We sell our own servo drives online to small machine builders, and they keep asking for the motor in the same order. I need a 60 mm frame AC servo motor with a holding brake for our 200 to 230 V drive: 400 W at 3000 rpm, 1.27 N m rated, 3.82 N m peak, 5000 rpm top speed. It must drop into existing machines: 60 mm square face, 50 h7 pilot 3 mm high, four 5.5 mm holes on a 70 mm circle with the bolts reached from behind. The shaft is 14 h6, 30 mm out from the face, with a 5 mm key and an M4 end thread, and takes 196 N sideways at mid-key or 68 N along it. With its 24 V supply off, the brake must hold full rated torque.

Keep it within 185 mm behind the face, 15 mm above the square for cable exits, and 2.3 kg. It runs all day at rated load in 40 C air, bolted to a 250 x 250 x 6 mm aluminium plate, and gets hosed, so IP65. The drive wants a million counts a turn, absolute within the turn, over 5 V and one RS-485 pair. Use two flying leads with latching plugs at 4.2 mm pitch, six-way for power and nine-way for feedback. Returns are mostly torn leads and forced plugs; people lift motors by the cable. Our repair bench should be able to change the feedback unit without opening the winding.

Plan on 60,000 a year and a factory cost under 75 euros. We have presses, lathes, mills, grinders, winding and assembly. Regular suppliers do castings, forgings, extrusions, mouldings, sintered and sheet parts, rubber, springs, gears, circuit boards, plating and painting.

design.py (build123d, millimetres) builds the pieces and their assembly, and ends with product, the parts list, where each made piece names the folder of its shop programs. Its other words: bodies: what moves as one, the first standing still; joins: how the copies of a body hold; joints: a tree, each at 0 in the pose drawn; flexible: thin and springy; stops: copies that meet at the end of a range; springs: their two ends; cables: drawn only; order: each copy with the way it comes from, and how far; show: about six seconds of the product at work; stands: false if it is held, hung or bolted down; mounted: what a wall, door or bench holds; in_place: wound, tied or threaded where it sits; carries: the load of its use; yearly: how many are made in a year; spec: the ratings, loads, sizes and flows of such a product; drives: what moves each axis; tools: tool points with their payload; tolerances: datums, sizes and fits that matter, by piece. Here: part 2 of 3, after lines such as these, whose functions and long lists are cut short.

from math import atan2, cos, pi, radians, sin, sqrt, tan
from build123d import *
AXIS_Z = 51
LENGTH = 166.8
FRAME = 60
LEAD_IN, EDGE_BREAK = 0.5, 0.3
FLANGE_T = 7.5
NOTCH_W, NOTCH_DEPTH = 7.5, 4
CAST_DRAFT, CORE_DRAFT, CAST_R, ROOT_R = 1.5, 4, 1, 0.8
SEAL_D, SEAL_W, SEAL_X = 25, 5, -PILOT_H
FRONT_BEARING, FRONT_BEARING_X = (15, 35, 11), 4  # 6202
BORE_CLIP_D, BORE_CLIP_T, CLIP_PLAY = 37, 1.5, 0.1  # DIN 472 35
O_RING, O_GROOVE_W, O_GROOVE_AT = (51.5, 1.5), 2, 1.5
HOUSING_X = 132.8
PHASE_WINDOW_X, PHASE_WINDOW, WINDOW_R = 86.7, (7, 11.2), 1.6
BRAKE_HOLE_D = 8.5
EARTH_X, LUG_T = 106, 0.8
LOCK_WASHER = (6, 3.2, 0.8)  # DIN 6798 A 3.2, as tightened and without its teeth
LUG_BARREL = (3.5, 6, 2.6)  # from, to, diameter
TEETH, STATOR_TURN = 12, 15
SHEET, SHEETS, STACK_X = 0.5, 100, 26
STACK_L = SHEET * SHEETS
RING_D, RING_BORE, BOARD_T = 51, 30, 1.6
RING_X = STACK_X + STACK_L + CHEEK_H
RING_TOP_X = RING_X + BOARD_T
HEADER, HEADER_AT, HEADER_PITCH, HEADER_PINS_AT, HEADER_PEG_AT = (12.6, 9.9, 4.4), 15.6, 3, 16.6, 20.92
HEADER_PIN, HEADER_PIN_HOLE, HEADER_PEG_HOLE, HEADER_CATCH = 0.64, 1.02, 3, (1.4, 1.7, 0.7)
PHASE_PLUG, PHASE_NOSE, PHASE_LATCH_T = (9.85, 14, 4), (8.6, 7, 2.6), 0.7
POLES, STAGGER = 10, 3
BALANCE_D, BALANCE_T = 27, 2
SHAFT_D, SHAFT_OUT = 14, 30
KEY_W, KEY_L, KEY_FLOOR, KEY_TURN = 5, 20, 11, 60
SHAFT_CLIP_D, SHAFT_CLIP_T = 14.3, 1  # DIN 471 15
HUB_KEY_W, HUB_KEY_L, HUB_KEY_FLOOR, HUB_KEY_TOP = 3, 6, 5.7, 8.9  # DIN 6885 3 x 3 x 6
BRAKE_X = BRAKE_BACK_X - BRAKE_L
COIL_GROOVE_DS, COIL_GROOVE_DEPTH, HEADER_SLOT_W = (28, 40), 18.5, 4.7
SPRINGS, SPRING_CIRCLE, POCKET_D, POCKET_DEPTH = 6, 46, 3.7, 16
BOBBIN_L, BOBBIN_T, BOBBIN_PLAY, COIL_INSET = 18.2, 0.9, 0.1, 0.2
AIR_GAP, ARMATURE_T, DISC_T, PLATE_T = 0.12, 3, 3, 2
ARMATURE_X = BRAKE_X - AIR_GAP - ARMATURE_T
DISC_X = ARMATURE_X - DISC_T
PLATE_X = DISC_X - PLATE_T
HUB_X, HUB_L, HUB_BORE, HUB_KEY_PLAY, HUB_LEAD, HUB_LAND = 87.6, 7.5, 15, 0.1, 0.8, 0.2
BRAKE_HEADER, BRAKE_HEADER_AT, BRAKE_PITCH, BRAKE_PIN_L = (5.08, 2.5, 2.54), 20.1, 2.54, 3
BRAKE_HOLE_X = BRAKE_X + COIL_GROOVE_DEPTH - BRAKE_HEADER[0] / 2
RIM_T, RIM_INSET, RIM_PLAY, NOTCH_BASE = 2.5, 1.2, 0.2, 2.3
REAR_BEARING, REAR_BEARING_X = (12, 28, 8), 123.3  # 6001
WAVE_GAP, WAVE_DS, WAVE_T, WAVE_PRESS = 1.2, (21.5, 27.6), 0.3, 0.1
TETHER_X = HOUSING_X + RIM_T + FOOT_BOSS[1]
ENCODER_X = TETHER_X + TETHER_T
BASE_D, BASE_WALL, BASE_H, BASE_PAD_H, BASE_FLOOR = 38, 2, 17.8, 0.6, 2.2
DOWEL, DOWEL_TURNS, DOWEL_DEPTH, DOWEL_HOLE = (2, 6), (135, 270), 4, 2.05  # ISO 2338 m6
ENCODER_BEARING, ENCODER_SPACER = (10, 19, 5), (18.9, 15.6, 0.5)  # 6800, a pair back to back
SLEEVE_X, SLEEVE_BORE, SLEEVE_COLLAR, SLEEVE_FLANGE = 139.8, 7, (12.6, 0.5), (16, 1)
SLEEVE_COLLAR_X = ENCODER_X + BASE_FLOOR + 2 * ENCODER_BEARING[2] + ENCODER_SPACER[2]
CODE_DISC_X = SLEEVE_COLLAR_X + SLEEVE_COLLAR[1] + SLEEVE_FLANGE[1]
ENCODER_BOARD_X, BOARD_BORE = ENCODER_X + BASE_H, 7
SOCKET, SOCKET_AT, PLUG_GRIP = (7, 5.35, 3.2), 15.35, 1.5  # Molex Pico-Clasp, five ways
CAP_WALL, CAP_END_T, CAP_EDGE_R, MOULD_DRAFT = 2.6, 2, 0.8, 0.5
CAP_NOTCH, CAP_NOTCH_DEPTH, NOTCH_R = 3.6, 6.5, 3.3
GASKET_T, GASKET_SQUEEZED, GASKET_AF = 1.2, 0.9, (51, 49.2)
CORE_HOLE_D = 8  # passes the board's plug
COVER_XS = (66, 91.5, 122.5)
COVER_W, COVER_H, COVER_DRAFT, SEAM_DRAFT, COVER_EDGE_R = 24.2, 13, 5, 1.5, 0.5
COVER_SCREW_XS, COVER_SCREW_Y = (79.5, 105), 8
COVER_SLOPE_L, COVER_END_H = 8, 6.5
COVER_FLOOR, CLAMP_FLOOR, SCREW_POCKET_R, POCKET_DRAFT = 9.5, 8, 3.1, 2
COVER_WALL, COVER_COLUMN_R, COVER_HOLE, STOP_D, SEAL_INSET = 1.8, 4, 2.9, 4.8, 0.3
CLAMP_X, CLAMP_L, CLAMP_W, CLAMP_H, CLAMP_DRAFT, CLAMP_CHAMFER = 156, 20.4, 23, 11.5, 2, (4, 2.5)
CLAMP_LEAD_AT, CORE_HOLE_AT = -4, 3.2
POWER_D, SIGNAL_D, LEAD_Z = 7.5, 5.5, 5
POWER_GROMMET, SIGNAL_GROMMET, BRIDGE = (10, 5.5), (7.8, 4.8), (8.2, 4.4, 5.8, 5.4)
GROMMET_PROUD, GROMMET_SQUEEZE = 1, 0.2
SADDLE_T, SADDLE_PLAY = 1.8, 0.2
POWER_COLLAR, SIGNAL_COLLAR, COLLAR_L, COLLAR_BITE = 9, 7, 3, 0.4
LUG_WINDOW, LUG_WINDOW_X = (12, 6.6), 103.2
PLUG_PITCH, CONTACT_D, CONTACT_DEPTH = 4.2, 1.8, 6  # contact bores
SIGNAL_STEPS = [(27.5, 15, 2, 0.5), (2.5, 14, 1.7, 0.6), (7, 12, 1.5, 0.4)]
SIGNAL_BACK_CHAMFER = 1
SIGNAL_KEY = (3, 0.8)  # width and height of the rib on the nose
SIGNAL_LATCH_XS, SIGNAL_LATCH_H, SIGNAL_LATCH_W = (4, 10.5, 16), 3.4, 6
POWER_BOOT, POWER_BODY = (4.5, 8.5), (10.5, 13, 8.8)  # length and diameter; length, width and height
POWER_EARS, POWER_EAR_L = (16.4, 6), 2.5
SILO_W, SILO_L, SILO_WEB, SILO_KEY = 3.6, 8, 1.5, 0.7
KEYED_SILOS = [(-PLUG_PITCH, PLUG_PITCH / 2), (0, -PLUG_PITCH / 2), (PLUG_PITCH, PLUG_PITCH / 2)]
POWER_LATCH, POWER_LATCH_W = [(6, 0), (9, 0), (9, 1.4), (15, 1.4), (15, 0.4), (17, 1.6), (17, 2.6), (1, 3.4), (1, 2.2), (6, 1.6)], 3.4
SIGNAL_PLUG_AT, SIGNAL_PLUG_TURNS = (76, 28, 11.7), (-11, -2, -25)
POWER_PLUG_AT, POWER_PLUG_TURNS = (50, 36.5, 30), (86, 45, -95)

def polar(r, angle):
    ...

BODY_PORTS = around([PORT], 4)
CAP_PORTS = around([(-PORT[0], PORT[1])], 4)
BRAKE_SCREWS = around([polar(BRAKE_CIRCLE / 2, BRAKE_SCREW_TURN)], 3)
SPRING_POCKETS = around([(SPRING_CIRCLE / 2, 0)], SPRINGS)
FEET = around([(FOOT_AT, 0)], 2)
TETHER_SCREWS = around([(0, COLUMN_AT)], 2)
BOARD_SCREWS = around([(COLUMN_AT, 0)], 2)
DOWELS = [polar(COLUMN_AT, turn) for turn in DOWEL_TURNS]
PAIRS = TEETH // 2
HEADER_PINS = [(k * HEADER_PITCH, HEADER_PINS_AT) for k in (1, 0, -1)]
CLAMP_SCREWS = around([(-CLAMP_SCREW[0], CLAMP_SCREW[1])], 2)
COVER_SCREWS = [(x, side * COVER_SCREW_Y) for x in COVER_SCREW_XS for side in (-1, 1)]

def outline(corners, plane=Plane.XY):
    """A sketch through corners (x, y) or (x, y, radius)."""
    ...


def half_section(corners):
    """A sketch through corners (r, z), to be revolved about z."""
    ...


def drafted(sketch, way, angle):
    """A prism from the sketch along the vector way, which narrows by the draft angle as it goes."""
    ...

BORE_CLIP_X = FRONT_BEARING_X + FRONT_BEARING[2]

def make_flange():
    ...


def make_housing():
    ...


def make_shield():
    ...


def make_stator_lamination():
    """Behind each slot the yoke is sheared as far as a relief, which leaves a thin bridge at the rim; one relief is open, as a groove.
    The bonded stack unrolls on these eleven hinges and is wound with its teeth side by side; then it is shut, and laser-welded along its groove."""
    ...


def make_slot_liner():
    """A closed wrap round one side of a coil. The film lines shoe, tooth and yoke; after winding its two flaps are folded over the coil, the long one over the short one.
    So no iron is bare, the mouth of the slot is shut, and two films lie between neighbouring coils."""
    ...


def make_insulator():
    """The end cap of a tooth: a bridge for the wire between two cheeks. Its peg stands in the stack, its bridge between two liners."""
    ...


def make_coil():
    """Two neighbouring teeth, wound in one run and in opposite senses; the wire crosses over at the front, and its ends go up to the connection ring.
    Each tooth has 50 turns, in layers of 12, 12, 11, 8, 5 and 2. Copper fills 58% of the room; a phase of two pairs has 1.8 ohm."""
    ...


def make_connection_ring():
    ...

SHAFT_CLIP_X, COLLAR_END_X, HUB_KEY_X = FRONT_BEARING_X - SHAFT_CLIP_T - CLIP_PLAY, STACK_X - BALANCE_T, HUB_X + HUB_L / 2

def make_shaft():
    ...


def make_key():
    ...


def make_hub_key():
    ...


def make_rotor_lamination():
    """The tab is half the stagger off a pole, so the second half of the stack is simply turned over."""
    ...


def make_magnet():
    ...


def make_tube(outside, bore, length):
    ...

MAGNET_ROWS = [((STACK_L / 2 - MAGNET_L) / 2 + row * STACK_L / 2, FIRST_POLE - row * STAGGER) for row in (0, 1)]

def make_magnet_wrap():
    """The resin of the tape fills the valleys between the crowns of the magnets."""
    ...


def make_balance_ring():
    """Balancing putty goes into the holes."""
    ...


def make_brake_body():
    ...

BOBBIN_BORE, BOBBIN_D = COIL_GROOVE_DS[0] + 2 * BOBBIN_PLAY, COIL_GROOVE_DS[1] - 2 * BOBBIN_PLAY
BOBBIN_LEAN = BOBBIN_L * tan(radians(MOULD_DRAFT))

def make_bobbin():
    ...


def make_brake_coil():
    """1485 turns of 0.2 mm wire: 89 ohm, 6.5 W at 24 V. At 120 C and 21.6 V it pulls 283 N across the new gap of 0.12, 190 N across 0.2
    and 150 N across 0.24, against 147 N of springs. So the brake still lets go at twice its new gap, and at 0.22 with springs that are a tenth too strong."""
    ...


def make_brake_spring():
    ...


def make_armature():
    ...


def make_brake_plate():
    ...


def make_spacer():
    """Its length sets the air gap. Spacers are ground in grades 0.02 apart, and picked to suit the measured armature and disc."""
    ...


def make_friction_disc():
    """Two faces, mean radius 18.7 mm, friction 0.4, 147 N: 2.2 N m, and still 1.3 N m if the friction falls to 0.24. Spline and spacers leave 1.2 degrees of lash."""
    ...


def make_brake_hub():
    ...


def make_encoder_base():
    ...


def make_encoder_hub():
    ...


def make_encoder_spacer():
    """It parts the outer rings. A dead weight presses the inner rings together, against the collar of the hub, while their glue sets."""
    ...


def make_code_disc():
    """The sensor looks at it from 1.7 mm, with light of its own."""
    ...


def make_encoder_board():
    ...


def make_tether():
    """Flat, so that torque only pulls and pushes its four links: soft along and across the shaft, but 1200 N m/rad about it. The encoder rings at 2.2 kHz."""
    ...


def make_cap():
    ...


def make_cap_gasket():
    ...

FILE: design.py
def cover_block(side_view, inset):
    """A cover's side view (x, z), cut to the sloping flanks that both covers share."""
    half, lean = COVER_W / 2 - inset, tan(radians(COVER_DRAFT))
    with BuildPart() as block:
        extrude(outline(side_view, Plane.XZ), amount=COVER_W, both=True)
        extrude(outline([(-half, 0), (half, 0), (half - lean * COVER_H, COVER_H), (lean * COVER_H - half, COVER_H)], Plane.YZ), amount=LENGTH, both=True, mode=Mode.INTERSECT)
        split(bisect_by=Plane.XY.offset(GASKET_SQUEEZED))
    return block.part


def cover_side(rear, inset):
    """Side view of the front or the rear cover, with x from the seam between them."""
    top, lean, seam = COVER_H - inset, tan(radians(COVER_DRAFT)), tan(radians(SEAM_DRAFT))
    if not rear:
        front = COVER_XS[0] - COVER_XS[1] + inset
        return [(front, 0), (-inset, 0), (-inset - seam * top, top), (front + lean * top, top)]
    length, slope = COVER_XS[2] - COVER_XS[1], atan2(COVER_H - COVER_END_H, COVER_SLOPE_L)
    end, low = length - inset, COVER_END_H - inset * tan(pi / 4 - slope / 2)
    brow = length - lean * COVER_END_H - COVER_SLOPE_L - inset * tan(slope / 2)
    return [(inset, 0), (end, 0), (end - lean * low, low), (brow, top), (inset + seam * top, top)]


def screw_pockets(screws, radius, z, run_out=(0, 0)):
    """A pocket over each screw, open to the flank; run_out opens it along x too."""
    with BuildSketch(Plane.XY.offset(z)) as pockets:
        for (x, y), out in zip(screws, run_out):
            reach = 2 * COVER_SCREW_Y
            with Locations((x + out * reach / 2, y + reach / 2 * y / abs(y))):
                RectangleRounded(2 * radius + abs(out) * reach, 2 * radius + reach, radius - 0.2)
    return pockets.sketch


def arch(width, centre, plane):
    """A round top on upright sides that lean in a little."""
    with BuildSketch(plane) as sketch:
        r, lean = width / 2, radians(2 * POCKET_DRAFT)
        with BuildLine():
            top = CenterArc((0, centre), r, 2 * POCKET_DRAFT, 180 - 4 * POCKET_DRAFT)
            foot = r / cos(lean) + centre * tan(lean)
            Polyline(top @ 1, (-foot, 0), (foot, 0), top @ 0)
        make_face()
    return sketch.sketch


def upper_edges(block):
    return [edge for edge in block.edges() if edge.bounding_box().max.Z > 2 * GASKET_SQUEEZED]


def cover_room(inside, screws, floor, run_out, walls=()):
    """What the core forms in a cover: the room between the screw columns and inner walls, and the holes through the columns."""
    with BuildPart() as room:
        add(inside)
        fillet(upper_edges(room.part), ROOT_R)
        for wall in walls:
            add(wall, mode=Mode.SUBTRACT)
        add(drafted(screw_pockets(screws, SCREW_POCKET_R + COVER_WALL - 0.3, floor - COVER_WALL, run_out), (0, 0, COVER_H), -POCKET_DRAFT), mode=Mode.SUBTRACT)
        add(drafted(screw_pockets(screws, COVER_COLUMN_R, 0), (0, 0, COVER_H), -POCKET_DRAFT), mode=Mode.SUBTRACT)
        with Locations(screws):
            Cone(COVER_HOLE / 2 + 0.1, COVER_HOLE / 2, floor, align=(Align.CENTER, Align.CENTER, Align.MIN))
    return room.part


def saddle(plane, grommet):
    """A second wall behind a grommet. The lead passes through its notch, and the lead's collar bears on it."""
    with BuildSketch(mode=Mode.PRIVATE) as foot:
        with Locations(plane.offset((grommet[1] + collar_at(grommet)) / 2).origin):
            Rectangle(2 * COVER_W, SADDLE_T, rotation=plane.x_dir.get_angle(Vector(1, 0, 0)))
    return drafted(foot.sketch, (0, 0, COVER_H), -MOULD_DRAFT)


def collar_at(grommet):
    """How far a collar lies behind the outer end of its grommet."""
    return grommet[1] + SADDLE_T + SADDLE_PLAY


def cover_shell(outside, screws, floor, run_out):
    """The outside of a cover: a pocket over each screw, and under it a foot that limits the squeeze of the seal."""
    with BuildPart() as shell:
        add(outside)
        fillet(upper_edges(shell.part), COVER_EDGE_R)
        add(drafted(screw_pockets(screws, SCREW_POCKET_R, floor, run_out), (0, 0, COVER_H), -POCKET_DRAFT), mode=Mode.SUBTRACT)
        with Locations(screws):
            Cylinder(STOP_D / 2, GASKET_SQUEEZED, align=(Align.CENTER, Align.CENTER, Align.MIN))
    return shell.part


SEAM_SCREWS = [(x - COVER_XS[1], y) for x, y in COVER_SCREWS]
POWER_GROMMET_AT = COVER_XS[0] - COVER_XS[1] - GROMMET_PROUD
POWER_GROMMET_PLANE = Plane.YZ.offset(POWER_GROMMET_AT)


def front_cover_room():
    with BuildPart() as room:
        add(cover_room(cover_block(cover_side(False, COVER_WALL), COVER_WALL), SEAM_SCREWS[:2], COVER_FLOOR, [0, 0], saddle(POWER_GROMMET_PLANE, POWER_GROMMET)))
        extrude(arch(POWER_GROMMET[0] - 2 * GROMMET_SQUEEZE, LEAD_Z, POWER_GROMMET_PLANE), amount=POWER_GROMMET[1])
        extrude(arch(POWER_D + SADDLE_PLAY, LEAD_Z, POWER_GROMMET_PLANE), amount=collar_at(POWER_GROMMET))
        extrude(arch(BRIDGE[0] - 2 * GROMMET_SQUEEZE, BRIDGE[3], Plane.YZ), amount=BRIDGE[1] / 2, both=True)
    return room.part


def make_front_cover():
    with BuildPart() as cover:
        add(cover_shell(cover_block(cover_side(False, 0), 0), SEAM_SCREWS[:2], COVER_FLOOR, [0, 0]))
        add(front_cover_room(), mode=Mode.SUBTRACT)
    return cover.part


def rear_cover_room():
    with BuildPart() as room:
        add(cover_room(cover_block(cover_side(True, COVER_WALL), COVER_WALL), SEAM_SCREWS[2:], COVER_FLOOR, [1, 1]))
        extrude(arch(BRIDGE[0] - 2 * GROMMET_SQUEEZE, BRIDGE[3], Plane.YZ), amount=BRIDGE[1] / 2, both=True)
    return room.part


def make_rear_cover():
    with BuildPart() as cover:
        add(cover_shell(cover_block(cover_side(True, 0), 0), SEAM_SCREWS[2:], COVER_FLOOR, [1, 1]))
        add(rear_cover_room(), mode=Mode.SUBTRACT)
    return cover.part


def make_cover_seal():
    """One moulding: the gasket under both covers, the grommet of the power lead, and a sleeve through the seam. It has windows for collar, phase plug and earth lug, and a hole for the brake's cores."""
    with BuildPart() as seal:
        front, end = COVER_XS[0] - COVER_XS[1] + SEAL_INSET, COVER_XS[2] - COVER_XS[1] - SEAL_INSET
        with BuildSketch():
            with Locations(((front + end) / 2, 0)):
                RectangleRounded(end - front, COVER_W - 2 * SEAL_INSET, COVER_EDGE_R)
            collar_x = COVER_XS[1] + POWER_GROMMET_AT + collar_at(POWER_GROMMET) + COLLAR_L / 2
            for x, size in ((collar_x, (COLLAR_L + SADDLE_PLAY, POWER_COLLAR)), (PHASE_WINDOW_X, PHASE_WINDOW), (LUG_WINDOW_X, LUG_WINDOW)):
                with Locations((x - COVER_XS[1], 0)):
                    RectangleRounded(*size, 1, mode=Mode.SUBTRACT)
            with Locations((BRAKE_HOLE_X - COVER_XS[1], 0)):
                Circle(BRAKE_HOLE_D / 2, mode=Mode.SUBTRACT)
            with Locations(SEAM_SCREWS):
                Circle(STOP_D / 2 + 0.1, mode=Mode.SUBTRACT)
        extrude(amount=GASKET_T)
        extrude(arch(POWER_GROMMET[0], LEAD_Z, POWER_GROMMET_PLANE), amount=POWER_GROMMET[1])
        extrude(arch(BRIDGE[0], BRIDGE[3], Plane.YZ), amount=BRIDGE[1] / 2 - 0.4, both=True)
        add(cover_seal_bores(), mode=Mode.SUBTRACT)
    return seal.part


def cover_seal_bores():
    with BuildPart() as bores:
        with BuildSketch(POWER_GROMMET_PLANE):
            with Locations((0, LEAD_Z)):
                Circle(POWER_D / 2)
        extrude(amount=POWER_GROMMET[1])
        with BuildSketch(Plane.YZ):
            with Locations((0, BRIDGE[3])):
                Circle(BRIDGE[2] / 2)
        extrude(amount=BRIDGE[1] / 2, both=True)
    return bores.part


def clamp_block(inset):
    half_l, half_w, top, lean = CLAMP_L / 2 - inset, CLAMP_W / 2 - inset, CLAMP_H - inset, tan(radians(CLAMP_DRAFT))
    low = top - CLAMP_CHAMFER[1] + 0.3 * inset
    with BuildPart() as block:
        end_view = [(-half_w, 0), (half_w, 0), (half_w - lean * top, top), (CLAMP_CHAMFER[0] - 0.7 * inset - half_w, top), (lean * low - half_w, low)]
        extrude(outline(end_view, Plane.YZ), amount=CLAMP_L, both=True)
        extrude(outline([(-half_l, 0), (half_l, 0), (half_l - lean * top, top), (lean * top - half_l, top)], Plane.XZ), amount=CLAMP_W, both=True, mode=Mode.INTERSECT)
        split(bisect_by=Plane.XY.offset(GASKET_SQUEEZED))
    return block.part


SIGNAL_GROMMET_PLANE = Plane(origin=(CLAMP_LEAD_AT, -CLAMP_W / 2 - GROMMET_PROUD, 0), x_dir=(-1, 0, 0), z_dir=(0, 1, 0))


def clamp_room():
    with BuildPart() as room:
        add(cover_room(clamp_block(COVER_WALL), CLAMP_SCREWS, CLAMP_FLOOR, [-1, 1], saddle(SIGNAL_GROMMET_PLANE, SIGNAL_GROMMET)))
        extrude(arch(SIGNAL_GROMMET[0] - 2 * GROMMET_SQUEEZE, LEAD_Z, SIGNAL_GROMMET_PLANE), amount=SIGNAL_GROMMET[1])
        extrude(arch(SIGNAL_D + SADDLE_PLAY, LEAD_Z, SIGNAL_GROMMET_PLANE), amount=collar_at(SIGNAL_GROMMET))
    return room.part


def make_clamp():
    with BuildPart() as clamp:
        add(cover_shell(clamp_block(0), CLAMP_SCREWS, CLAMP_FLOOR, [-1, 1]))
        add(clamp_room(), mode=Mode.SUBTRACT)
    return clamp.part


def make_clamp_seal():
    """The gasket under the clamp, with the grommet of the encoder lead."""
    with BuildPart() as seal:
        with BuildSketch():
            RectangleRounded(CLAMP_L - 2 * SEAL_INSET, CLAMP_W - 2 * SEAL_INSET, COVER_EDGE_R)
            with Locations((CORE_HOLE_AT, 0)):
                Circle(CORE_HOLE_D / 2, mode=Mode.SUBTRACT)
            with Locations(CLAMP_SCREWS):
                Circle(STOP_D / 2 + 0.1, mode=Mode.SUBTRACT)
        extrude(amount=GASKET_T)
        extrude(arch(SIGNAL_GROMMET[0], LEAD_Z, SIGNAL_GROMMET_PLANE), amount=SIGNAL_GROMMET[1])
        with BuildSketch(SIGNAL_GROMMET_PLANE):
            with Locations((0, LEAD_Z)):
                Circle(SIGNAL_D / 2)
        extrude(amount=SIGNAL_GROMMET[1], mode=Mode.SUBTRACT)
    return seal.part


# ---- Bought parts

def make_screw(d, length, head_d, head_h, crown, socket=0, point=0):
    """Socket head if a key size is given, else cross recess; point makes it a tapping screw."""
    with BuildPart() as screw:
        tip = [(0.1 * d, -length), (d / 2, point - length)] if point else [(0.38 * d, -length), (d / 2, 0.12 * d - length)]
        revolve(half_section([(0, -length), *tip, (d / 2, 0), (head_d / 2, 0), (head_d / 2, head_h, crown), (0, head_h)]), Axis.Z)
        with BuildSketch(Plane.XY.offset(head_h)):
            if socket:
                RegularPolygon(socket / 2, 6, major_radius=False)
            else:
                Rectangle(0.55 * head_d, 0.2 * d)
                Rectangle(0.2 * d, 0.55 * head_d)
        extrude(amount=-0.55 * head_h, mode=Mode.SUBTRACT)
    return screw.part


def make_socket_screw(d, length):
    head_d, key = {2.5: (4.5, 2), 3: (5.5, 2.5)}[d]
    return make_screw(d, length, head_d, d, 0.3, socket=key)


def make_pan_screw(d, length):
    head_d, head_h = {2: (4, 1.6), 2.5: (5, 2.1), 3: (5.6, 2.4)}[d]
    return make_screw(d, length, head_d, head_h, 0.55 * head_h)


def make_bearing_ring(size, inner):
    bore, outside, width = size
    parting = bore + 0.32 * (outside - bore)
    with BuildPart() as ring:
        add(make_tube(parting, bore, width) if inner else make_tube(outside, parting + 0.55, width))
        chamfer([e for e in ring.edges().filter_by(GeomType.CIRCLE) if abs(2 * e.radius - (bore if inner else outside)) < 0.01], 0.3)
    return ring.part


def make_circlip(groove_d, width, t, inward):
    with BuildPart() as clip:
        way = -1 if inward else 1
        eye = groove_d / 2 + way * 0.75 * width
        with BuildSketch():
            Circle(max(groove_d / 2, groove_d / 2 + way * width))
            Circle(min(groove_d / 2, groove_d / 2 + way * width), mode=Mode.SUBTRACT)
            Rectangle(2 * width, groove_d, align=(Align.CENTER, Align.MIN), mode=Mode.SUBTRACT)
            with Locations([(side * 1.1 * width, sqrt(eye ** 2 - (1.1 * width) ** 2)) for side in (-1, 1)]):
                Circle(0.7 * width)
                Circle(0.33 * width, mode=Mode.SUBTRACT)
        extrude(amount=t)
    return clip.part


def make_wave_washer():
    """As fitted, drawn 0.1 into bearing and shield; free, it stands twice as high."""
    with BuildPart() as washer:
        rise, pitch = WAVE_GAP + 2 * WAVE_PRESS - WAVE_T, sum(WAVE_DS) / 4
        wave = [(x, rise * (1 - cos(2 * pi * x / pitch)) / 2) for x in range(-15, 16)]
        with BuildSketch(Plane.XZ):
            with BuildLine():
                lower = Spline(wave)
                upper = Spline([(x, z + WAVE_T) for x, z in wave])
                Line(lower @ 0, upper @ 0)
                Line(lower @ 1, upper @ 1)
            make_face()
        extrude(amount=WAVE_DS[1], both=True)
        with Locations((0, 0, -1)):
            add(make_tube(WAVE_DS[1], WAVE_DS[0], WAVE_GAP + 2), mode=Mode.INTERSECT)
    return washer.part


def make_oil_seal():
    """Its open side and the steep flank of its main lip face outward, toward water and gearbox oil; a second lip stands behind."""
    with BuildPart() as seal:
        case, shaft = SEAL_D / 2 + 0.1, FRONT_BEARING[0] / 2
        revolve(half_section([(shaft - 0.1, 0), (case - 0.4, 0), (case, 0.4), (case, SEAL_W), (case - 1.3, SEAL_W), (case - 1.3, 1.3), (shaft + 1.5, 1.3), (shaft + 1.5, 4.3),
                              (shaft + 0.5, 4.3), (shaft - 0.2, 3.4), (shaft + 0.5, 1.4), (shaft - 0.1, 0.3)]), Axis.Z)
    return seal.part


def make_o_ring():
    with BuildPart() as ring:
        Torus(sum(O_RING) / 2, O_RING[1] / 2)
    return ring.part


def make_dowel():
    with BuildPart() as dowel:
        Cylinder(DOWEL[0] / 2, DOWEL[1], align=(Align.CENTER, Align.CENTER, Align.MIN))
        chamfer(dowel.edges().filter_by(GeomType.CIRCLE), 0.2)
    return dowel.part


def make_collar(outside, lead):
    """As latched shut round the lead: a bead all round it bites into the jacket. It is nylon, so that no metal lies on the jacket beside the housing."""
    wall = lambda r: [(r, 0), (r, COLLAR_L / 4), (r - COLLAR_BITE, COLLAR_L / 2), (r, 3 * COLLAR_L / 4), (r, COLLAR_L)]
    with BuildPart() as collar:
        revolve(half_section(wall(outside / 2) + wall(lead / 2)[::-1]), Axis.Z)
    return collar.part


def make_header():
    """Its mouth faces y. The pins are clipped close under the ring."""
    with BuildPart() as header:
        (_, depth, height), (wide, long, high) = HEADER, HEADER_CATCH
        Box(*HEADER, align=(Align.CENTER, Align.MIN, Align.MIN))
        chamfer(header.edges().filter_by(Axis.Z).group_by(Axis.Y)[-1], 1)
        with Locations((0, depth, height / 2)):
            Box(*PHASE_NOSE, align=(Align.CENTER, Align.MAX, Align.CENTER), mode=Mode.SUBTRACT)
        extrude(outline([(depth, height), (depth - long, height + high), (depth - long, height)], Plane.YZ), amount=wide / 2, both=True)
        with BuildSketch():
            with Locations([(x, y - HEADER_AT) for x, y in HEADER_PINS]):
                Rectangle(HEADER_PIN, HEADER_PIN)
            with Locations((0, HEADER_PEG_AT - HEADER_AT)):
                Circle(HEADER_PEG_HOLE / 2 - 0.05)
        extrude(amount=-BOARD_T - 0.5)
    return header.part


def make_phase_plug():
    """Its origin lies in the mouth of the header. The latch rocks on its root, and hooks behind the header's catch."""
    with BuildPart() as plug:
        grip, (_, long, high) = PHASE_PLUG[1] - PHASE_NOSE[1], HEADER_CATCH
        Box(*PHASE_NOSE, align=(Align.CENTER, Align.MAX, Align.CENTER))
        Box(PHASE_PLUG[0], grip, PHASE_PLUG[2], align=(Align.CENTER, Align.MIN, Align.CENTER))
        root, barb, under = PHASE_PLUG[2] / 2, HEADER[2] / 2 + 0.1, HEADER[2] / 2 + high + 0.1
        top, tip, t = under + PHASE_LATCH_T, -2 * long, PHASE_LATCH_T
        latch = [(grip / 2, root), (grip / 2, under), (-long, under), (-long, barb), (-long - t, barb), (tip, under), (tip, top), (grip, top), (grip, under),
                 (grip / 2 + t, under), (grip / 2 + t, root)]
        extrude(outline(latch, Plane.YZ), amount=POWER_LATCH_W / 2, both=True)
    return plug.part


def make_brake_header():
    """Its pins take the cores of the lead on top; underneath they are clipped, and take the ends of the coil. The origin lies level with their tips."""
    with BuildPart() as header:
        with Locations((0, 0, -BRAKE_PIN_L)):
            Box(*BRAKE_HEADER, align=(Align.CENTER, Align.CENTER, Align.MAX))
        with Locations([(side * BRAKE_PITCH / 2, 0, 0) for side in (-1, 1)]):
            Box(HEADER_PIN, HEADER_PIN, BRAKE_PIN_L + 1, align=(Align.CENTER, Align.CENTER, Align.MAX))
    return header.part


def make_lug():
    with BuildPart() as lug:
        with BuildSketch():
            Circle(2.75)
            Rectangle(2, LUG_BARREL[0] + 1, align=(Align.CENTER, Align.MIN))
            Circle(1.6, mode=Mode.SUBTRACT)
        extrude(amount=LUG_T)
        with BuildSketch(Plane.XZ.offset(-LUG_BARREL[0])):
            with Locations((0, LUG_BARREL[2] / 2 + 0.1)):
                Circle(LUG_BARREL[2] / 2)
                Circle(LUG_BARREL[2] / 2 - 0.45, mode=Mode.SUBTRACT)
        extrude(amount=LUG_BARREL[0] - LUG_BARREL[1])
    return lug.part


def make_socket():
    with BuildPart() as socket:
        Box(*SOCKET, align=(Align.CENTER, Align.CENTER, Align.MIN))
        with Locations((0, PLUG_GRIP / 2, SOCKET[2] / 2)):
            Box(SOCKET[0] - 1, SOCKET[1] - PLUG_GRIP, SOCKET[2] - 1, mode=Mode.SUBTRACT)
    return socket.part


def make_board_plug():
    with BuildPart() as plug:
        Box(SOCKET[0] - 1, SOCKET[1] - PLUG_GRIP, SOCKET[2] - 1, align=(Align.CENTER, Align.MAX, Align.CENTER))
        Box(SOCKET[0], PLUG_GRIP, SOCKET[2] - 0.2, align=(Align.CENTER, Align.MIN, Align.CENTER))
    return plug.part


def make_signal_plug():
    """A chamfered shell grips the lead, and steps down twice to a nose with nine contacts. The latch is a ramp under the shell.
    A rib on top of the nose lets it go in one way only."""
    with BuildPart() as plug:
        x = 0
        for length, width, long_edge, front_edge in SIGNAL_STEPS:
            with BuildSketch(Plane.YZ.offset(x)) as section:
                Rectangle(width, width)
                chamfer(section.vertices(), long_edge)
            extrude(amount=length)
            chamfer(plug.faces().sort_by(Axis.X)[-1].edges(), front_edge)
            x += length
        chamfer(plug.faces().sort_by(Axis.X)[0].edges(), SIGNAL_BACK_CHAMFER)
        with Locations((x - LEAD_IN, 0, SIGNAL_STEPS[-1][1] / 2)):
            Box(SIGNAL_STEPS[-1][0], SIGNAL_KEY[0], 2 * SIGNAL_KEY[1], align=(Align.MAX, Align.CENTER, Align.CENTER))
        with BuildSketch(Plane.YZ.offset(x)):
            with GridLocations(PLUG_PITCH, PLUG_PITCH, 3, 3):
                Circle(CONTACT_D / 2)
        extrude(amount=-CONTACT_DEPTH, mode=Mode.SUBTRACT)
        (foot, crest, end), low = SIGNAL_LATCH_XS, -SIGNAL_STEPS[0][1] / 2
        ramp = [(foot, low), (crest, low - SIGNAL_LATCH_H, 1), (end, low - SIGNAL_LATCH_H, 0.5), (end, low)]
        extrude(outline(ramp, Plane.XZ), amount=SIGNAL_LATCH_W / 2, both=True)
    return plug.part


def make_power_plug():
    """Six silos stand on a web, in front of a body with two ears and a rocking latch. Every other silo has two corners cut, so that it goes in one way only."""
    with BuildPart() as plug:
        (start, boot_d), (length, width, height) = POWER_BOOT, POWER_BODY
        face = Plane.YZ.offset(start + length)
        with BuildSketch(Plane.YZ):
            Circle(boot_d / 2)
        with BuildSketch(Plane.YZ.offset(start)):
            Ellipse(width / 2 - LEAD_IN, boot_d / 2)
        loft()
        with BuildSketch(face):
            RectangleRounded(width, height, LEAD_IN)
        extrude(amount=-length)
        with BuildSketch(face):
            RectangleRounded(*POWER_EARS, LEAD_IN)
        extrude(amount=-POWER_EAR_L)
        with BuildSketch(face):
            Rectangle(2 * PLUG_PITCH + SILO_W, PLUG_PITCH + SILO_W)
        extrude(amount=SILO_WEB)
        with BuildSketch(face) as silos:
            with GridLocations(PLUG_PITCH, PLUG_PITCH, 3, 2):
                Rectangle(SILO_W, SILO_W)
            corners = [(y + side * SILO_W / 2, z - SILO_W / 2) for y, z in KEYED_SILOS for side in (-1, 1)]
            chamfer([v for v in silos.vertices() if any(abs(v.X - y) + abs(v.Y - z) < 0.01 for y, z in corners)], SILO_KEY)
        extrude(amount=SILO_L)
        with BuildSketch(face.offset(SILO_L)):
            with GridLocations(PLUG_PITCH, PLUG_PITCH, 3, 2):
                Circle(CONTACT_D / 2)
        extrude(amount=-CONTACT_DEPTH, mode=Mode.SUBTRACT)
        chamfer(plug.edges().group_by(Axis.X)[-1], EDGE_BREAK)
        extrude(outline([(start + x, height / 2 + z) for x, z in POWER_LATCH], Plane.XZ), amount=POWER_LATCH_W / 2, both=True)
    return plug.part


def on_axis(x, at=(0, 0), turn=0, flip=False):
    """The place of a piece whose z lies along the shaft: turned about the shaft, moved off it, facing the front if flipped."""
    return Location(Plane(origin=(x, 0, AXIS_Z), x_dir=(0, 1, 0), z_dir=(1, 0, 0))) * Rot(Z=turn) * Pos(*at) * Rot(Y=180 * flip)


def on_top(x, y=0, z=0):
    return Location((x, y, AXIS_Z + FRAME / 2 + z))


def lying(at, heading, climb, roll):
    """The place of a plug on its lead."""
    return Pos(*at) * Rot(Z=heading) * Rot(Y=-climb) * Rot(X=roll)


SIGNAL_PLUG_PLACE, POWER_PLUG_PLACE = lying(SIGNAL_PLUG_AT, *SIGNAL_PLUG_TURNS), lying(POWER_PLUG_AT, *POWER_PLUG_TURNS)
TOOTH_TURNS = [STATOR_TURN + 360 * k / TEETH for k in range(TEETH)]

MAGNET_PLACES = [(STACK_X + z, KEY_TURN + turn + 360 * k / POLES) for z, turn in MAGNET_ROWS for k in range(POLES)]
RIM_X = HOUSING_X + RIM_T
ENCODER_BEARING_XS = [ENCODER_X + BASE_FLOOR + k * (ENCODER_BEARING[2] + ENCODER_SPACER[2]) for k in (0, 1)]
O_RING_XS = [FLANGE_T + O_GROOVE_AT + O_GROOVE_W / 2, HOUSING_X - O_GROOVE_AT - O_GROOVE_W / 2]
BOBBIN_X = BRAKE_X + COIL_GROOVE_DEPTH - BOBBIN_L
BOARD_TOP_X = ENCODER_BOARD_X + BOARD_T
PHASE_PLUG_X, PHASE_MOUTH_AT, BRAKE_PIN_Z = RING_TOP_X + HEADER[2] / 2, HEADER_AT + HEADER[1], BRAKE_HEADER_AT + BRAKE_HEADER[2] + BRAKE_PIN_L - FRAME / 2
POWER_COLLAR_X, SIGNAL_X = COVER_XS[1] + POWER_GROMMET_AT + collar_at(POWER_GROMMET), CLAMP_X + CLAMP_LEAD_AT
SIGNAL_COLLAR_Y = SIGNAL_GROMMET_PLANE.origin.Y + collar_at(SIGNAL_GROMMET)

if __name__ == "__main__":
    stator_sheet, rotor_sheet, insulator, coil, magnet = make_stator_lamination(), make_rotor_lamination(), make_insulator(), make_coil(), make_magnet()
    liner, balance_ring, spring, spacer, o_ring = make_slot_liner(), make_balance_ring(), make_brake_spring(), make_spacer(), make_o_ring()
    small_inner, small_outer = make_bearing_ring(ENCODER_BEARING, True), make_bearing_ring(ENCODER_BEARING, False)
    short_screw, brake_screw, cap_screw, dowel = make_socket_screw(3, 10), make_socket_screw(2.5, 20), make_socket_screw(3, 35), make_dowel()
    shield_screw, cover_screw, foot_screw, small_screw = make_pan_screw(3, 10), make_pan_screw(2.5, 14), make_pan_screw(2.5, 5), make_pan_screw(2, 5)
    plate_screw, clamp_screw = make_screw(2.5, 16, 4.7, 1.4, 1.15, socket=1.5), make_screw(2.5, 16, 4.8, 2.07, 0.9, point=2)
    assembly = Compound(children=[
        on_axis(FLANGE_T) * make_housing(),  # Housing-1
        on_axis(0) * make_flange(),  # Flange-1
        on_axis(HOUSING_X) * make_shield(),  # Rear shield-1
        on_axis(HOUSING_X) * make_cap(),  # Rear cap-1
        on_axis(RIM_X) * make_cap_gasket(),  # Cap gasket-1
        on_top(COVER_XS[1]) * make_front_cover(),  # Front cable cover-1
        on_top(COVER_XS[1]) * make_rear_cover(),  # Rear cable cover-1
        on_top(COVER_XS[1]) * make_cover_seal(),  # Cover seal-1
        on_top(CLAMP_X) * make_clamp(),  # Encoder lead clamp-1
        on_top(CLAMP_X) * make_clamp_seal(),  # Clamp seal-1
        *[on_axis(STACK_X + k * SHEET, turn=STATOR_TURN) * stator_sheet for k in range(SHEETS)],  # Stator lamination
        *[on_axis(STACK_X + STACK_L / 2, turn=turn + 180 * flip, flip=flip) * liner for turn in TOOTH_TURNS for flip in (False, True)],  # Slot liner
        *[on_axis(STACK_X, turn=turn + 180, flip=True) * insulator for turn in TOOTH_TURNS],  # Tooth insulator
        *[on_axis(STACK_X + STACK_L, turn=turn) * insulator for turn in TOOTH_TURNS],  # Tooth insulator
        *[on_axis(STACK_X + STACK_L / 2, turn=turn) * coil for turn in TOOTH_TURNS[::2]],  # Coil
        on_axis(RING_X) * make_connection_ring(),  # Connection ring-1
        on_axis(RING_TOP_X, (0, HEADER_AT)) * make_header(),  # Phase header-1
        on_axis(PHASE_PLUG_X, (0, PHASE_MOUTH_AT)) * make_phase_plug(),  # Phase plug-1
        on_axis(0, turn=KEY_TURN) * make_shaft(),  # Shaft-1
        on_axis(-SHAFT_OUT, (0, KEY_FLOOR - SHAFT_D / 2), KEY_TURN) * make_key(),  # Key-1
        *[on_axis(STACK_X + k * SHEET, turn=KEY_TURN) * rotor_sheet for k in range(SHEETS // 2)],  # Rotor lamination
        *[on_axis(STACK_X + (k + 1) * SHEET, turn=KEY_TURN, flip=True) * rotor_sheet for k in range(SHEETS // 2, SHEETS)],  # Rotor lamination
        *[on_axis(x, turn=turn) * magnet for x, turn in MAGNET_PLACES],  # Magnet
        on_axis(STACK_X, turn=KEY_TURN) * make_magnet_wrap(),  # Magnet wrap-1
        *[on_axis(x, turn=KEY_TURN) * balance_ring for x in (STACK_X - BALANCE_T, STACK_X + STACK_L)],  # Balance ring
        on_axis(FRONT_BEARING_X) * make_bearing_ring(FRONT_BEARING, True),  # Front bearing inner-1
        on_axis(FRONT_BEARING_X) * make_bearing_ring(FRONT_BEARING, False),  # Front bearing outer-1
        on_axis(REAR_BEARING_X) * make_bearing_ring(REAR_BEARING, True),  # Rear bearing inner-1
        on_axis(REAR_BEARING_X) * make_bearing_ring(REAR_BEARING, False),  # Rear bearing outer-1
        on_axis(BORE_CLIP_X) * make_circlip(BORE_CLIP_D, 3.4, BORE_CLIP_T, True),  # Bore circlip-1
        on_axis(FRONT_BEARING_X - SHAFT_CLIP_T) * make_circlip(SHAFT_CLIP_D, 2.2, SHAFT_CLIP_T, False),  # Shaft circlip-1
        on_axis(REAR_BEARING_X + REAR_BEARING[2] - WAVE_PRESS) * make_wave_washer(),  # Wave washer-1
        on_axis(SEAL_X + SEAL_W, flip=True) * make_oil_seal(),  # Oil seal-1
        *[on_axis(x) * o_ring for x in O_RING_XS],  # O-ring
        on_axis(BRAKE_X) * make_brake_body(),  # Brake body-1
        on_axis(BOBBIN_X) * make_bobbin(),  # Brake bobbin-1
        on_axis(BOBBIN_X + BOBBIN_T + BOBBIN_LEAN) * make_brake_coil(),  # Brake coil-1
        on_top(BRAKE_HOLE_X, 0, BRAKE_PIN_Z) * make_brake_header(),  # Brake header-1
        *[on_axis(BRAKE_X - AIR_GAP, at) * spring for at in SPRING_POCKETS],  # Brake spring
        on_axis(ARMATURE_X) * make_armature(),  # Armature-1
        on_axis(DISC_X, turn=KEY_TURN) * make_friction_disc(),  # Friction disc-1
        on_axis(PLATE_X) * make_brake_plate(),  # Brake plate-1
        *[on_axis(DISC_X, at) * spacer for at in BRAKE_SCREWS],  # Brake spacer
        on_axis(HUB_X, turn=KEY_TURN) * make_brake_hub(),  # Brake hub-1
        on_axis(HUB_KEY_X, (0, HUB_KEY_FLOOR), KEY_TURN) * make_hub_key(),  # Hub key-1
        on_axis(TETHER_X) * make_tether(),  # Encoder tether-1
        on_axis(ENCODER_X) * make_encoder_base(),  # Encoder base-1
        on_axis(SLEEVE_X) * make_encoder_hub(),  # Encoder hub-1
        *[on_axis(x) * small_inner for x in ENCODER_BEARING_XS],  # Encoder bearing inner
        *[on_axis(x) * small_outer for x in ENCODER_BEARING_XS],  # Encoder bearing outer
        on_axis(ENCODER_BEARING_XS[0] + ENCODER_BEARING[2]) * make_encoder_spacer(),  # Encoder spacer-1
        on_axis(CODE_DISC_X) * make_code_disc(),  # Code disc-1
        *[on_axis(ENCODER_BOARD_X - DOWEL_DEPTH, at) * dowel for at in DOWELS],  # Board dowel
        on_axis(ENCODER_BOARD_X) * make_encoder_board(),  # Encoder board-1
        on_axis(BOARD_TOP_X, (0, SOCKET_AT)) * make_socket(),  # Board socket-1
        on_axis(BOARD_TOP_X + SOCKET[2] / 2, (0, SOCKET_AT + SOCKET[1] / 2)) * make_board_plug(),  # Board plug-1
        *[on_axis(NOTCH_DEPTH, at, flip=True) * short_screw for at in BODY_PORTS],  # Flange screw
        on_axis(SLEEVE_COLLAR_X) * short_screw,  # Hub screw-1
        *[on_axis(RIM_X, at) * shield_screw for at in BODY_PORTS],  # Shield screw
        *[on_axis(RIM_X, at) * brake_screw for at in BRAKE_SCREWS],  # Brake screw
        *[on_axis(PLATE_X, at, flip=True) * plate_screw for at in BRAKE_SCREWS],  # Plate screw
        *[on_axis(ENCODER_X, at) * foot_screw for at in FEET],  # Foot screw
        *[on_axis(TETHER_X, at, flip=True) * small_screw for at in TETHER_SCREWS],  # Encoder screw
        *[on_axis(BOARD_TOP_X, at) * small_screw for at in BOARD_SCREWS],  # Encoder screw
        *[on_axis(LENGTH - CAP_NOTCH_DEPTH, at) * cap_screw for at in CAP_PORTS],  # Cap screw
        *[on_top(x, y, COVER_FLOOR) * cover_screw for x, y in COVER_SCREWS],  # Cover screw
        *[on_top(CLAMP_X + x, y, CLAMP_FLOOR) * clamp_screw for x, y in CLAMP_SCREWS],  # Clamp screw
        on_top(EARTH_X) * Rot(Z=90) * make_lug(),  # Earth lug-1
        on_top(EARTH_X, 0, LUG_T) * make_tube(*LOCK_WASHER),  # Earth washer-1
        on_top(EARTH_X, 0, LUG_T + LOCK_WASHER[2]) * make_pan_screw(3, 5),  # Earth screw-1
        on_top(POWER_COLLAR_X, 0, LEAD_Z) * Rot(Y=90) * make_collar(POWER_COLLAR, POWER_D),  # Power lead collar-1
        on_top(SIGNAL_X, SIGNAL_COLLAR_Y, LEAD_Z) * Rot(X=-90) * make_collar(SIGNAL_COLLAR, SIGNAL_D),  # Encoder lead collar-1
        SIGNAL_PLUG_PLACE * make_signal_plug(),  # Encoder plug-1
        POWER_PLUG_PLACE * make_power_plug(),  # Power plug-1
    ])


def copies(name, count, first=1):
    return [f"{name}-{k}" for k in range(first, first + count)]


def over(x, y, z):
    """A point above the top of the housing."""
    return [x, y, AXIS_Z + FRAME / 2 + z]


def cable(d, colour, points, start, end):
    """At each point it runs along the circle through that point and its neighbours."""
    chords = [Vector(q) - Vector(p) for p, q in zip(points, points[1:])]
    ways = [start, *(a / a.dot(a) + b / b.dot(b) for a, b in zip(chords, chords[1:])), end]
    return {"d": d, "finish": colour, "through": [["frame", list(p), list(Vector(way).normalized())] for p, way in zip(points, ways)]}


def put(names, way, travel):
    return {"put": [names] if isinstance(names, str) else names, "from": way, "travel": travel}


FRONT, REAR, TOP, DOWN, KEY_SIDE = [-1, 0, 0], [1, 0, 0], [0, 0, 1], [0, 0, -1], [0, *polar(1, 90 + KEY_TURN)]
STATOR_SHEETS, ROTOR_SHEETS = copies("Stator lamination", SHEETS), copies("Rotor lamination", SHEETS)
MAGNETS, COILS, INSULATORS, LINERS = copies("Magnet", 2 * POLES), copies("Coil", PAIRS), copies("Tooth insulator", 2 * TEETH), copies("Slot liner", 2 * TEETH)
ROTOR = ["Shaft-1", "Key-1", *ROTOR_SHEETS, *MAGNETS, "Magnet wrap-1", *copies("Balance ring", 2), "Front bearing inner-1", "Rear bearing inner-1", "Shaft circlip-1",
         "Brake hub-1", "Hub key-1", "Friction disc-1", "Encoder hub-1", *copies("Encoder bearing inner", 2), "Code disc-1", "Hub screw-1"]

# The flying leads, from their collars to their plugs
POWER_STUB, SIGNAL_STUB = 2, 0.5  # jacket that runs on behind the collar
POWER_END_X, SIGNAL_END_Y = POWER_COLLAR_X + COLLAR_L + POWER_STUB, SIGNAL_COLLAR_Y + COLLAR_L + SIGNAL_STUB
POWER_LEAD = [over(POWER_END_X, 0, LEAD_Z), over(COVER_XS[0], 0, LEAD_Z), over(COVER_XS[0] - 3, 0, LEAD_Z + 0.1), (50, 0, 88.6), (17, 0, 94.6), (-5, 1, 94.3), (-26, 3, 84.5), (-40, 11, 57),
              (-32, 12, 30), (-6, 11, 15.5), (21, 11, 14), (38, 19, 16), POWER_PLUG_AT]
SIGNAL_LEAD = [over(SIGNAL_X, SIGNAL_END_Y, LEAD_Z), over(SIGNAL_X, -11, LEAD_Z), over(SIGNAL_X - 0.3, -13.5, LEAD_Z - 0.1), (136, -34, 83), (95, -30, 90), (61, -8, 101), (33, 11, 109), (11, 29, 102),
               (3, 41, 78), (9, 44, 45), (37, 42, 23), SIGNAL_PLUG_AT]


def dive(x, y, z, r):
    """A quarter circle that comes from the front and ends downward at x, y, z; on its way it spreads from the middle."""
    return [over(x - r + along, y * (1 - (up / r) ** 2 / 4), z + up) for along, up in (polar(r, angle) for angle in (90, 60, 30, 0))]


def phase_core(colour, k):
    """From the end of the jacket over into its way of the phase plug."""
    plug_top = PHASE_MOUTH_AT + PHASE_PLUG[1] - PHASE_NOSE[1] - FRAME / 2
    return cable(1.4, colour, [over(POWER_END_X, 1.7 * k, LEAD_Z + 2), *dive(PHASE_PLUG_X, k * HEADER_PITCH, plug_top, 4.8)], REAR, DOWN)


def through_seam(y, z):
    """Four points of a core that passes between the phase cores, and through the sleeve between the covers."""
    between = HEADER_PITCH / 2 * y / abs(y)
    return [over(PHASE_PLUG_X - 2, between, z), over(PHASE_PLUG_X + 1, between, z), *[over(COVER_XS[1] + side * BRIDGE[1] / 3, y, z) for side in (-1, 1)]]


def earth_core():
    return cable(1.4, "green plastic", [over(POWER_END_X, 1, 4), *through_seam(1, 4), over(EARTH_X - LUG_BARREL[1], 0, LUG_BARREL[2] / 2)], REAR, REAR)


def brake_core(colour, side):
    """Over the earth screw to a pin of the brake's header."""
    x, z = BRAKE_HOLE_X + side * BRAKE_PITCH / 2, 4.4 + 0.6 * side
    way = [over(POWER_END_X, -1, z - 0.4), *through_seam(-1.2, z), over(EARTH_X - 3, -0.5, z + 1.2), *dive(x, 0, 0, z + 1.2), over(x, 0, BRAKE_PIN_Z)]
    return cable(1, colour, way, REAR, DOWN)


def coil_end(side):
    """From the brake coil to a pin of its header, potted in the slot."""
    start, end = AXIS_Z + BOBBIN_D / 2 - COIL_INSET, AXIS_Z + BRAKE_HEADER_AT
    return cable(0.2, "copper", [(BRAKE_HOLE_X - 8, side, start), (BRAKE_HOLE_X + side * BRAKE_PITCH / 2, side / 2, end)], REAR, REAR)


def signal_core(colour, y):
    """With a loop behind the board, so that the cap comes off far enough to reach the plug."""
    plug_x, plug_z, loop_x = BOARD_TOP_X + SOCKET[2] / 2, SOCKET_AT + SOCKET[1] / 2 + PLUG_GRIP, LENGTH - CAP_END_T - 0.6
    way = [over(SIGNAL_X - 0.8 * y, SIGNAL_END_Y, LEAD_Z), over(SIGNAL_X + 4, 0.8 * y + 2.4, LEAD_Z), over(plug_x, y + 1.4, 0.6)]
    r, back = (loop_x - plug_x) / 2, loop_x - 1
    loop = [(plug_x + 1.6, 0, 26), (back, -2, 19), (back, -9, 4), (back, 0, 0.8 * y - 6), (back, 9, 4), (loop_x, 1, 15)]
    loop += [(plug_x + r + x, 0, plug_z + 2 + z) for x, z in (polar(r, angle) for angle in range(0, 181, 45))] + [(plug_x, 0, plug_z)]
    return cable(0.7, colour, way + [[x, y + aside, AXIS_Z + z] for x, aside, z in loop], [0, 1, 0], DOWN)


LOCKED = [*((f"{name} screw", 4, "Housing-1") for name in ("Flange", "Shield", "Cap", "Cover")), ("Brake screw", 3, "Brake body-1"), ("Plate screw", 3, "Brake body-1"),
          ("Hub screw", 1, "Shaft-1"), ("Foot screw", 2, "Rear shield-1"), ("Encoder screw", 4, "Encoder base-1")]
BLACK, PAINT = "#1d1f20 plastic", "#2a1d27 paint"
product = {
    "name": "AC servo motor, 60 mm, 400 W, with brake",
    "yearly": 60000,
    "pieces": {
        "Housing": {"folder": "housing", "material": "aluminium 6063-T6", "finish": PAINT},
        "Flange": {"folder": "flange", "material": "aluminium A380", "finish": PAINT, "inside": "aluminium"},
        "Rear shield": {"folder": "rear_shield", "material": "aluminium A380", "finish": "black paint", "inside": "aluminium"},
        "Rear cap": {"folder": "rear_cap", "material": "PBT-GF30 V0", "finish": BLACK},
        "Cap gasket": {"folder": "cap_gasket", "material": "rubber NBR", "finish": "black rubber"},
        "Front cable cover": {"folder": "front_cover", "material": "PBT-GF30 V0", "finish": BLACK},
        "Rear cable cover": {"folder": "rear_cover", "material": "PBT-GF30 V0", "finish": BLACK},
        "Cover seal": {"folder": "cover_seal", "material": "rubber NBR", "finish": "black rubber"},
        "Encoder lead clamp": {"folder": "lead_clamp", "material": "PBT-GF30 V0", "finish": BLACK},
        "Clamp seal": {"folder": "clamp_seal", "material": "rubber NBR", "finish": "black rubber"},
        "Stator lamination": {"folder": "stator_lamination", "material": "electrical steel M400-50A", "finish": "steel"},
        "Rotor lamination": {"folder": "rotor_lamination", "material": "electrical steel M400-50A", "finish": "steel"},
        "Slot liner": {"folder": "slot_liner", "material": "PET", "finish": "white plastic", "flexible": True},
        "Tooth insulator": {"folder": "tooth_insulator", "material": "PBT-GF30 V0", "finish": "white plastic"},
        "Connection ring": {"folder": "connection_ring", "material": "FR4", "finish": "green plastic"},
        "Shaft": {"folder": "shaft", "material": "steel C45", "finish": "steel"},
        "Balance ring": {"folder": "balance_ring", "material": "brass C260", "finish": "brass"},
        "Brake body": {"folder": "brake_body", "material": "sintered steel", "finish": "steel"},
        "Brake bobbin": {"folder": "brake_bobbin", "material": "PBT-GF30 V0", "finish": "white plastic"},
        "Brake spring": {"folder": "brake_spring", "material": "spring steel", "finish": "steel"},
        "Armature": {"folder": "armature", "material": "steel DC01", "finish": "steel"},
        "Brake plate": {"folder": "brake_plate", "material": "mild steel S235", "finish": "steel"},
        "Brake spacer": {"folder": "brake_spacer", "material": "cold-heading steel C10C", "finish": "steel"},
        "Friction disc": {"folder": "friction_disc", "material": "bakelite", "finish": "brown plastic"},
        "Brake hub": {"folder": "brake_hub", "material": "sintered steel", "finish": "steel"},
        "Encoder tether": {"folder": "encoder_tether", "material": "stainless spring steel 301", "finish": "stainless steel", "flexible": True},
        "Encoder base": {"folder": "encoder_base", "material": "aluminium A380", "finish": "aluminium"},
        "Encoder hub": {"folder": "encoder_hub", "material": "stainless steel 303", "finish": "stainless steel"},
        "Encoder spacer": {"folder": "encoder_spacer", "material": "stainless steel 304", "finish": "stainless steel"},
        "Encoder board": {"folder": "encoder_board", "material": "FR4", "finish": "green plastic"},
        "Coil": {"bought": "enamelled copper wire 0.55 mm, class H, 2 x 50 turns", "material": "copper", "finish": "copper", "grams": 26},
        "Brake coil": {"bought": "enamelled copper wire 0.2 mm, 1485 turns, 24 V 6.5 W", "material": "copper", "finish": "copper", "grams": 46},
        "Magnet": {"bought": "NdFeB N45SH arc magnet, nickel plated, 6.7 x 2.7 x 24.9", "material": "steel", "finish": "nickel", "grams": 2.8},
        "Magnet wrap": {"bought": "glass banding tape, resin impregnated, 0.2 mm", "material": "glass", "finish": "#d8c98a plastic", "grams": 5},
        "Key": {"bought": "parallel key DIN 6885 5 x 5 x 20, one end round", "material": "steel C45", "finish": "steel"},
        "Hub key": {"bought": "parallel key DIN 6885 A 3 x 3 x 6", "material": "steel C45", "finish": "steel"},
        "Front bearing inner": {"bought": "BEARING 6202"},
        "Front bearing outer": {"bought": "BEARING 6202"},
        "Rear bearing inner": {"bought": "BEARING 6001"},
        "Rear bearing outer": {"bought": "BEARING 6001"},
        "Encoder bearing inner": {"bought": "BEARING 6800"},
        "Encoder bearing outer": {"bought": "BEARING 6800"},
        "Bore circlip": {"bought": "circlip DIN 472 35 x 1.5", "material": "spring steel", "finish": "blackened steel", "flexible": True},
        "Shaft circlip": {"bought": "circlip DIN 471 15 x 1", "material": "spring steel", "finish": "blackened steel", "flexible": True},
        "Wave washer": {"bought": "bearing preload wave washer 21.5 x 27.6 x 0.3, free height 2.4, 60 N at 1.2", "material": "spring steel", "finish": "blackened steel", "flexible": True},
        "Oil seal": {"bought": "radial shaft seal 15 x 25 x 5 NBR, two lips", "material": "rubber NBR", "finish": "black rubber"},
        "O-ring": {"bought": "ORING 51.5x1.5", "material": "rubber NBR"},
        "Code disc": {"bought": "reflective glass code disc 26 x 10 x 1 for iC-PZ2656, 256 lines and an absolute track", "material": "glass", "finish": "chrome"},
        "Board dowel": {"bought": "ISO2338 2x6"},
        "Phase header": {"bought": "Molex Micro-Fit 3.0 right-angle header 43650-0300, 3 ways, keyed, 600 V 8.5 A", "material": "PA6", "finish": BLACK, "grams": 0.7},
        "Phase plug": {"bought": "Molex Micro-Fit 3.0 latching plug 43645-0300, 3 ways, keyed, with crimp contacts, 600 V 8.5 A", "material": "PA6", "finish": BLACK, "grams": 0.6},
        "Brake header": {"bought": "pin header, 2 ways, 2.54 mm pitch, 0.64 mm pins, rated to 125 C", "material": "PBT-GF30 V0", "finish": BLACK, "grams": 0.1},
        "Power lead collar": {"bought": "nylon strain relief collar 9 x 7.5 x 3", "material": "PA6 V0", "finish": BLACK},
        "Encoder lead collar": {"bought": "nylon strain relief collar 7 x 5.5 x 3", "material": "PA6 V0", "finish": BLACK},
        "Board socket": {"bought": "Molex Pico-Clasp right-angle socket 202396-0507, 5 ways, keyed, rated to 105 C", "material": "PA6", "finish": "white plastic", "grams": 0.2},
        "Board plug": {"bought": "Molex Pico-Clasp plug 501330-0500, 5 ways, keyed, with crimp contacts, rated to 105 C", "material": "PA6", "finish": "white plastic", "grams": 0.1},
        "Encoder plug": {"bought": "9-way latching plug, 4.2 mm pitch, keyed, with crimp contacts and shell", "material": "PA6", "finish": BLACK, "grams": 8},
        "Power plug": {"bought": "6-way latching plug, 4.2 mm pitch, 600 V 9 A, keyed, with crimp contacts and boot", "material": "PA6", "finish": BLACK, "grams": 4},
        "Earth lug": {"bought": "earth ring terminal M3, 0.5 mm2", "material": "copper", "finish": "tin"},
        "Earth washer": {"bought": "serrated lock washer DIN 6798 A 3.2", "material": "spring steel", "finish": "zinc steel"},
        "Flange screw": {"bought": "ISO4762 M3x10"},
        "Hub screw": {"bought": "ISO4762 M3x10"},
        "Brake screw": {"bought": "ISO4762 M2.5x20"},
        "Cap screw": {"bought": "ISO4762 M3x35", "finish": "blackened steel"},
        "Shield screw": {"bought": "ISO7045 M3x10", "finish": "blackened steel"},
        "Plate screw": {"bought": "ISO7380 M2.5x16"},
        "Foot screw": {"bought": "ISO7045 M2.5x5"},
        "Encoder screw": {"bought": "ISO7045 M2x5"},
        "Cover screw": {"bought": "ISO7045 M2.5x14", "finish": "blackened steel"},
        "Clamp screw": {"bought": "TAPPING 2.5x16", "finish": "blackened steel"},
        "Earth screw": {"bought": "ISO7045 M3x5"},
    },
    # The friction disc turns with the rotor, and also floats along its splines by the air gap
    "bodies": {"frame": ["Housing-1"], "rotor": ROTOR, "armature": ["Armature-1"]},
    "joins": [
        # Dots of adhesive, put on in the die, join the sheets of each stack
        *[[a, b, "glue"] for stack in (STATOR_SHEETS, ROTOR_SHEETS) for a, b in zip(stack, stack[1:])],
        *[[sheet, "Housing-1", "press"] for sheet in STATOR_SHEETS],
        # The wound stator is dipped in varnish, which bonds wire, liners and end caps to the stack
        *[[coil, piece, "glue"] for k, coil in enumerate(COILS) for piece in LINERS[4 * k:4 * k + 4]],
        *[[cap, STATOR_SHEETS[0 if k < TEETH else -1], "glue"] for k, cap in enumerate(INSULATORS)],
        *[[COILS[k % TEETH // 2], cap, "tie"] for k, cap in enumerate(INSULATORS)],
        *[[name, "Connection ring-1", "solder"] for name in (*COILS, "Phase header-1")],
        ["Phase plug-1", "Phase header-1", "snap"],
        *[[name, "Shaft-1", "glue"] for name in (*ROTOR_SHEETS, *copies("Balance ring", 2), "Brake hub-1")],
        *[[name, "Magnet wrap-1", "glue"] for name in (*MAGNETS, *copies("Balance ring", 2))],
        *[[name, "Shaft-1", "press"] for name in ("Key-1", "Hub key-1", "Front bearing inner-1", "Rear bearing inner-1")],
        ["Oil seal-1", "Flange-1", "press"],
        ["Brake coil-1", "Brake bobbin-1", "tie"],
        *[[name, "Brake body-1", "glue"] for name in ("Brake bobbin-1", "Brake header-1")],  # potted together
        *[[ring, "Encoder hub-1", "glue"] for ring in copies("Encoder bearing inner", 2)],
        *[[ring, "Encoder base-1", "glue"] for ring in copies("Encoder bearing outer", 2)],
        ["Code disc-1", "Encoder hub-1", "glue"],
        *[[dowel, "Encoder base-1", "press"] for dowel in copies("Board dowel", 2)],
        ["Board socket-1", "Encoder board-1", "solder"],
        ["Board plug-1", "Board socket-1", "press"],  # held by the friction latch of the pair, and pulled by hand
        *[[screw, thread, "glue"] for name, count, thread in LOCKED for screw in copies(name, count)],
    ],
    "joints": [
        {"name": "shaft", "type": "hinge", "on": "frame", "moves": "rotor", "at": [0, 0, AXIS_Z], "axis": [1, 0, 0]},
        {"name": "brake", "type": "slide", "on": "frame", "moves": "armature", "at": [ARMATURE_X, 0, AXIS_Z], "axis": [1, 0, 0], "range": [0, AIR_GAP]},
    ],
    "stops": [{"joint": "brake", "at": 0, "between": ["Armature-1", "Friction disc-1"]}, {"joint": "brake", "at": AIR_GAP, "between": ["Armature-1", "Brake body-1"]}],
    "springs": [{"copy": f"Brake spring-{k}", "from": ["frame", [BRAKE_X + POCKET_DEPTH, y, AXIS_Z + z]], "to": ["armature", [BRAKE_X - AIR_GAP, y, AXIS_Z + z]]}
                for k, (y, z) in enumerate(SPRING_POCKETS, 1)],
    # Rated torque up to 3000 rpm; 5000 rpm at most. The winding gives 1.3 N m at 2.6 A, and 3.84 N m at 7.8 A
    "drives": [{"joint": "shaft", "by": ["Coil-1", "Magnet-1"], "rated": 1.27, "peak": 3.82, "speed": 30000, "brake": True}],
    "tools": [{"on": "Shaft-1", "at": [KEY_L / 2 - SHAFT_OUT, 0, AXIS_Z], "payload_kg": 20}],
    # Supply, all from the drive in its cabinet, which also holds the fuses, the overload trip, and the stop button that cuts the phases and the brake's 24 V:
    #   U, V, W: 3 x 110 V from the 220 V drive, 2.6 A rated, 7.8 A peak; power lead, 20 AWG, to the header on the connection ring and its twelve coils in star
    #   Earth: power lead, 20 AWG, to the lug on the housing
    #   Brake: 24 V DC, 0.27 A, from the drive's brake relay; power lead, 24 AWG, soldered to the pin header on the brake coil
    #   Encoder: 5 V, 0.1 A, ground, RS-485 pair and shield, from the drive's feedback port; encoder lead, 28 AWG, to the board's socket
    # Each lead is made up on the bench with its seal, collar, plugs and lug; its cores run unbroken from end to end
    "cables": [cable(POWER_D, "black rubber", POWER_LEAD, FRONT, POWER_PLUG_PLACE.x_axis.direction),
               cable(SIGNAL_D, "black rubber", SIGNAL_LEAD, [0, -1, 0], SIGNAL_PLUG_PLACE.x_axis.direction),
               phase_core("red plastic", 1), phase_core("white plastic", 0), phase_core("black plastic", -1), earth_core(),
               brake_core("yellow plastic", -1), brake_core("blue plastic", 1), coil_end(-1), coil_end(1),
               *[signal_core(f"{colour} plastic", y) for y, colour in enumerate(("red", "black", "grey", "blue", "white"), -2)]],
    "order": [
        {"group": "ring", "steps": [{"put": ["Connection ring-1"]}, put("Phase header-1", REAR, 10)]},
        # The stack is unrolled on its hinges while it is lined and wound, and is shut before the ring goes on
        {"group": "stator", "steps": [
            {"put": STATOR_SHEETS[:1]}, *[put(sheet, REAR, 5) for sheet in STATOR_SHEETS[1:]],
            put(LINERS[::2], REAR, 55), put(LINERS[1::2], REAR, 55), put(INSULATORS[:TEETH], FRONT, 10), put(INSULATORS[TEETH:], REAR, 10),
            *[{"put": [coil], "in_place": "wound"} for coil in COILS], put("@ring", REAR, 10)]},
        {"group": "wound housing", "steps": [{"put": ["Housing-1"]}, put("@stator", FRONT, 85)]},
        {"group": "brake coil", "steps": [{"put": ["Brake bobbin-1"]}, {"put": ["Brake coil-1"], "in_place": "wound"}]},
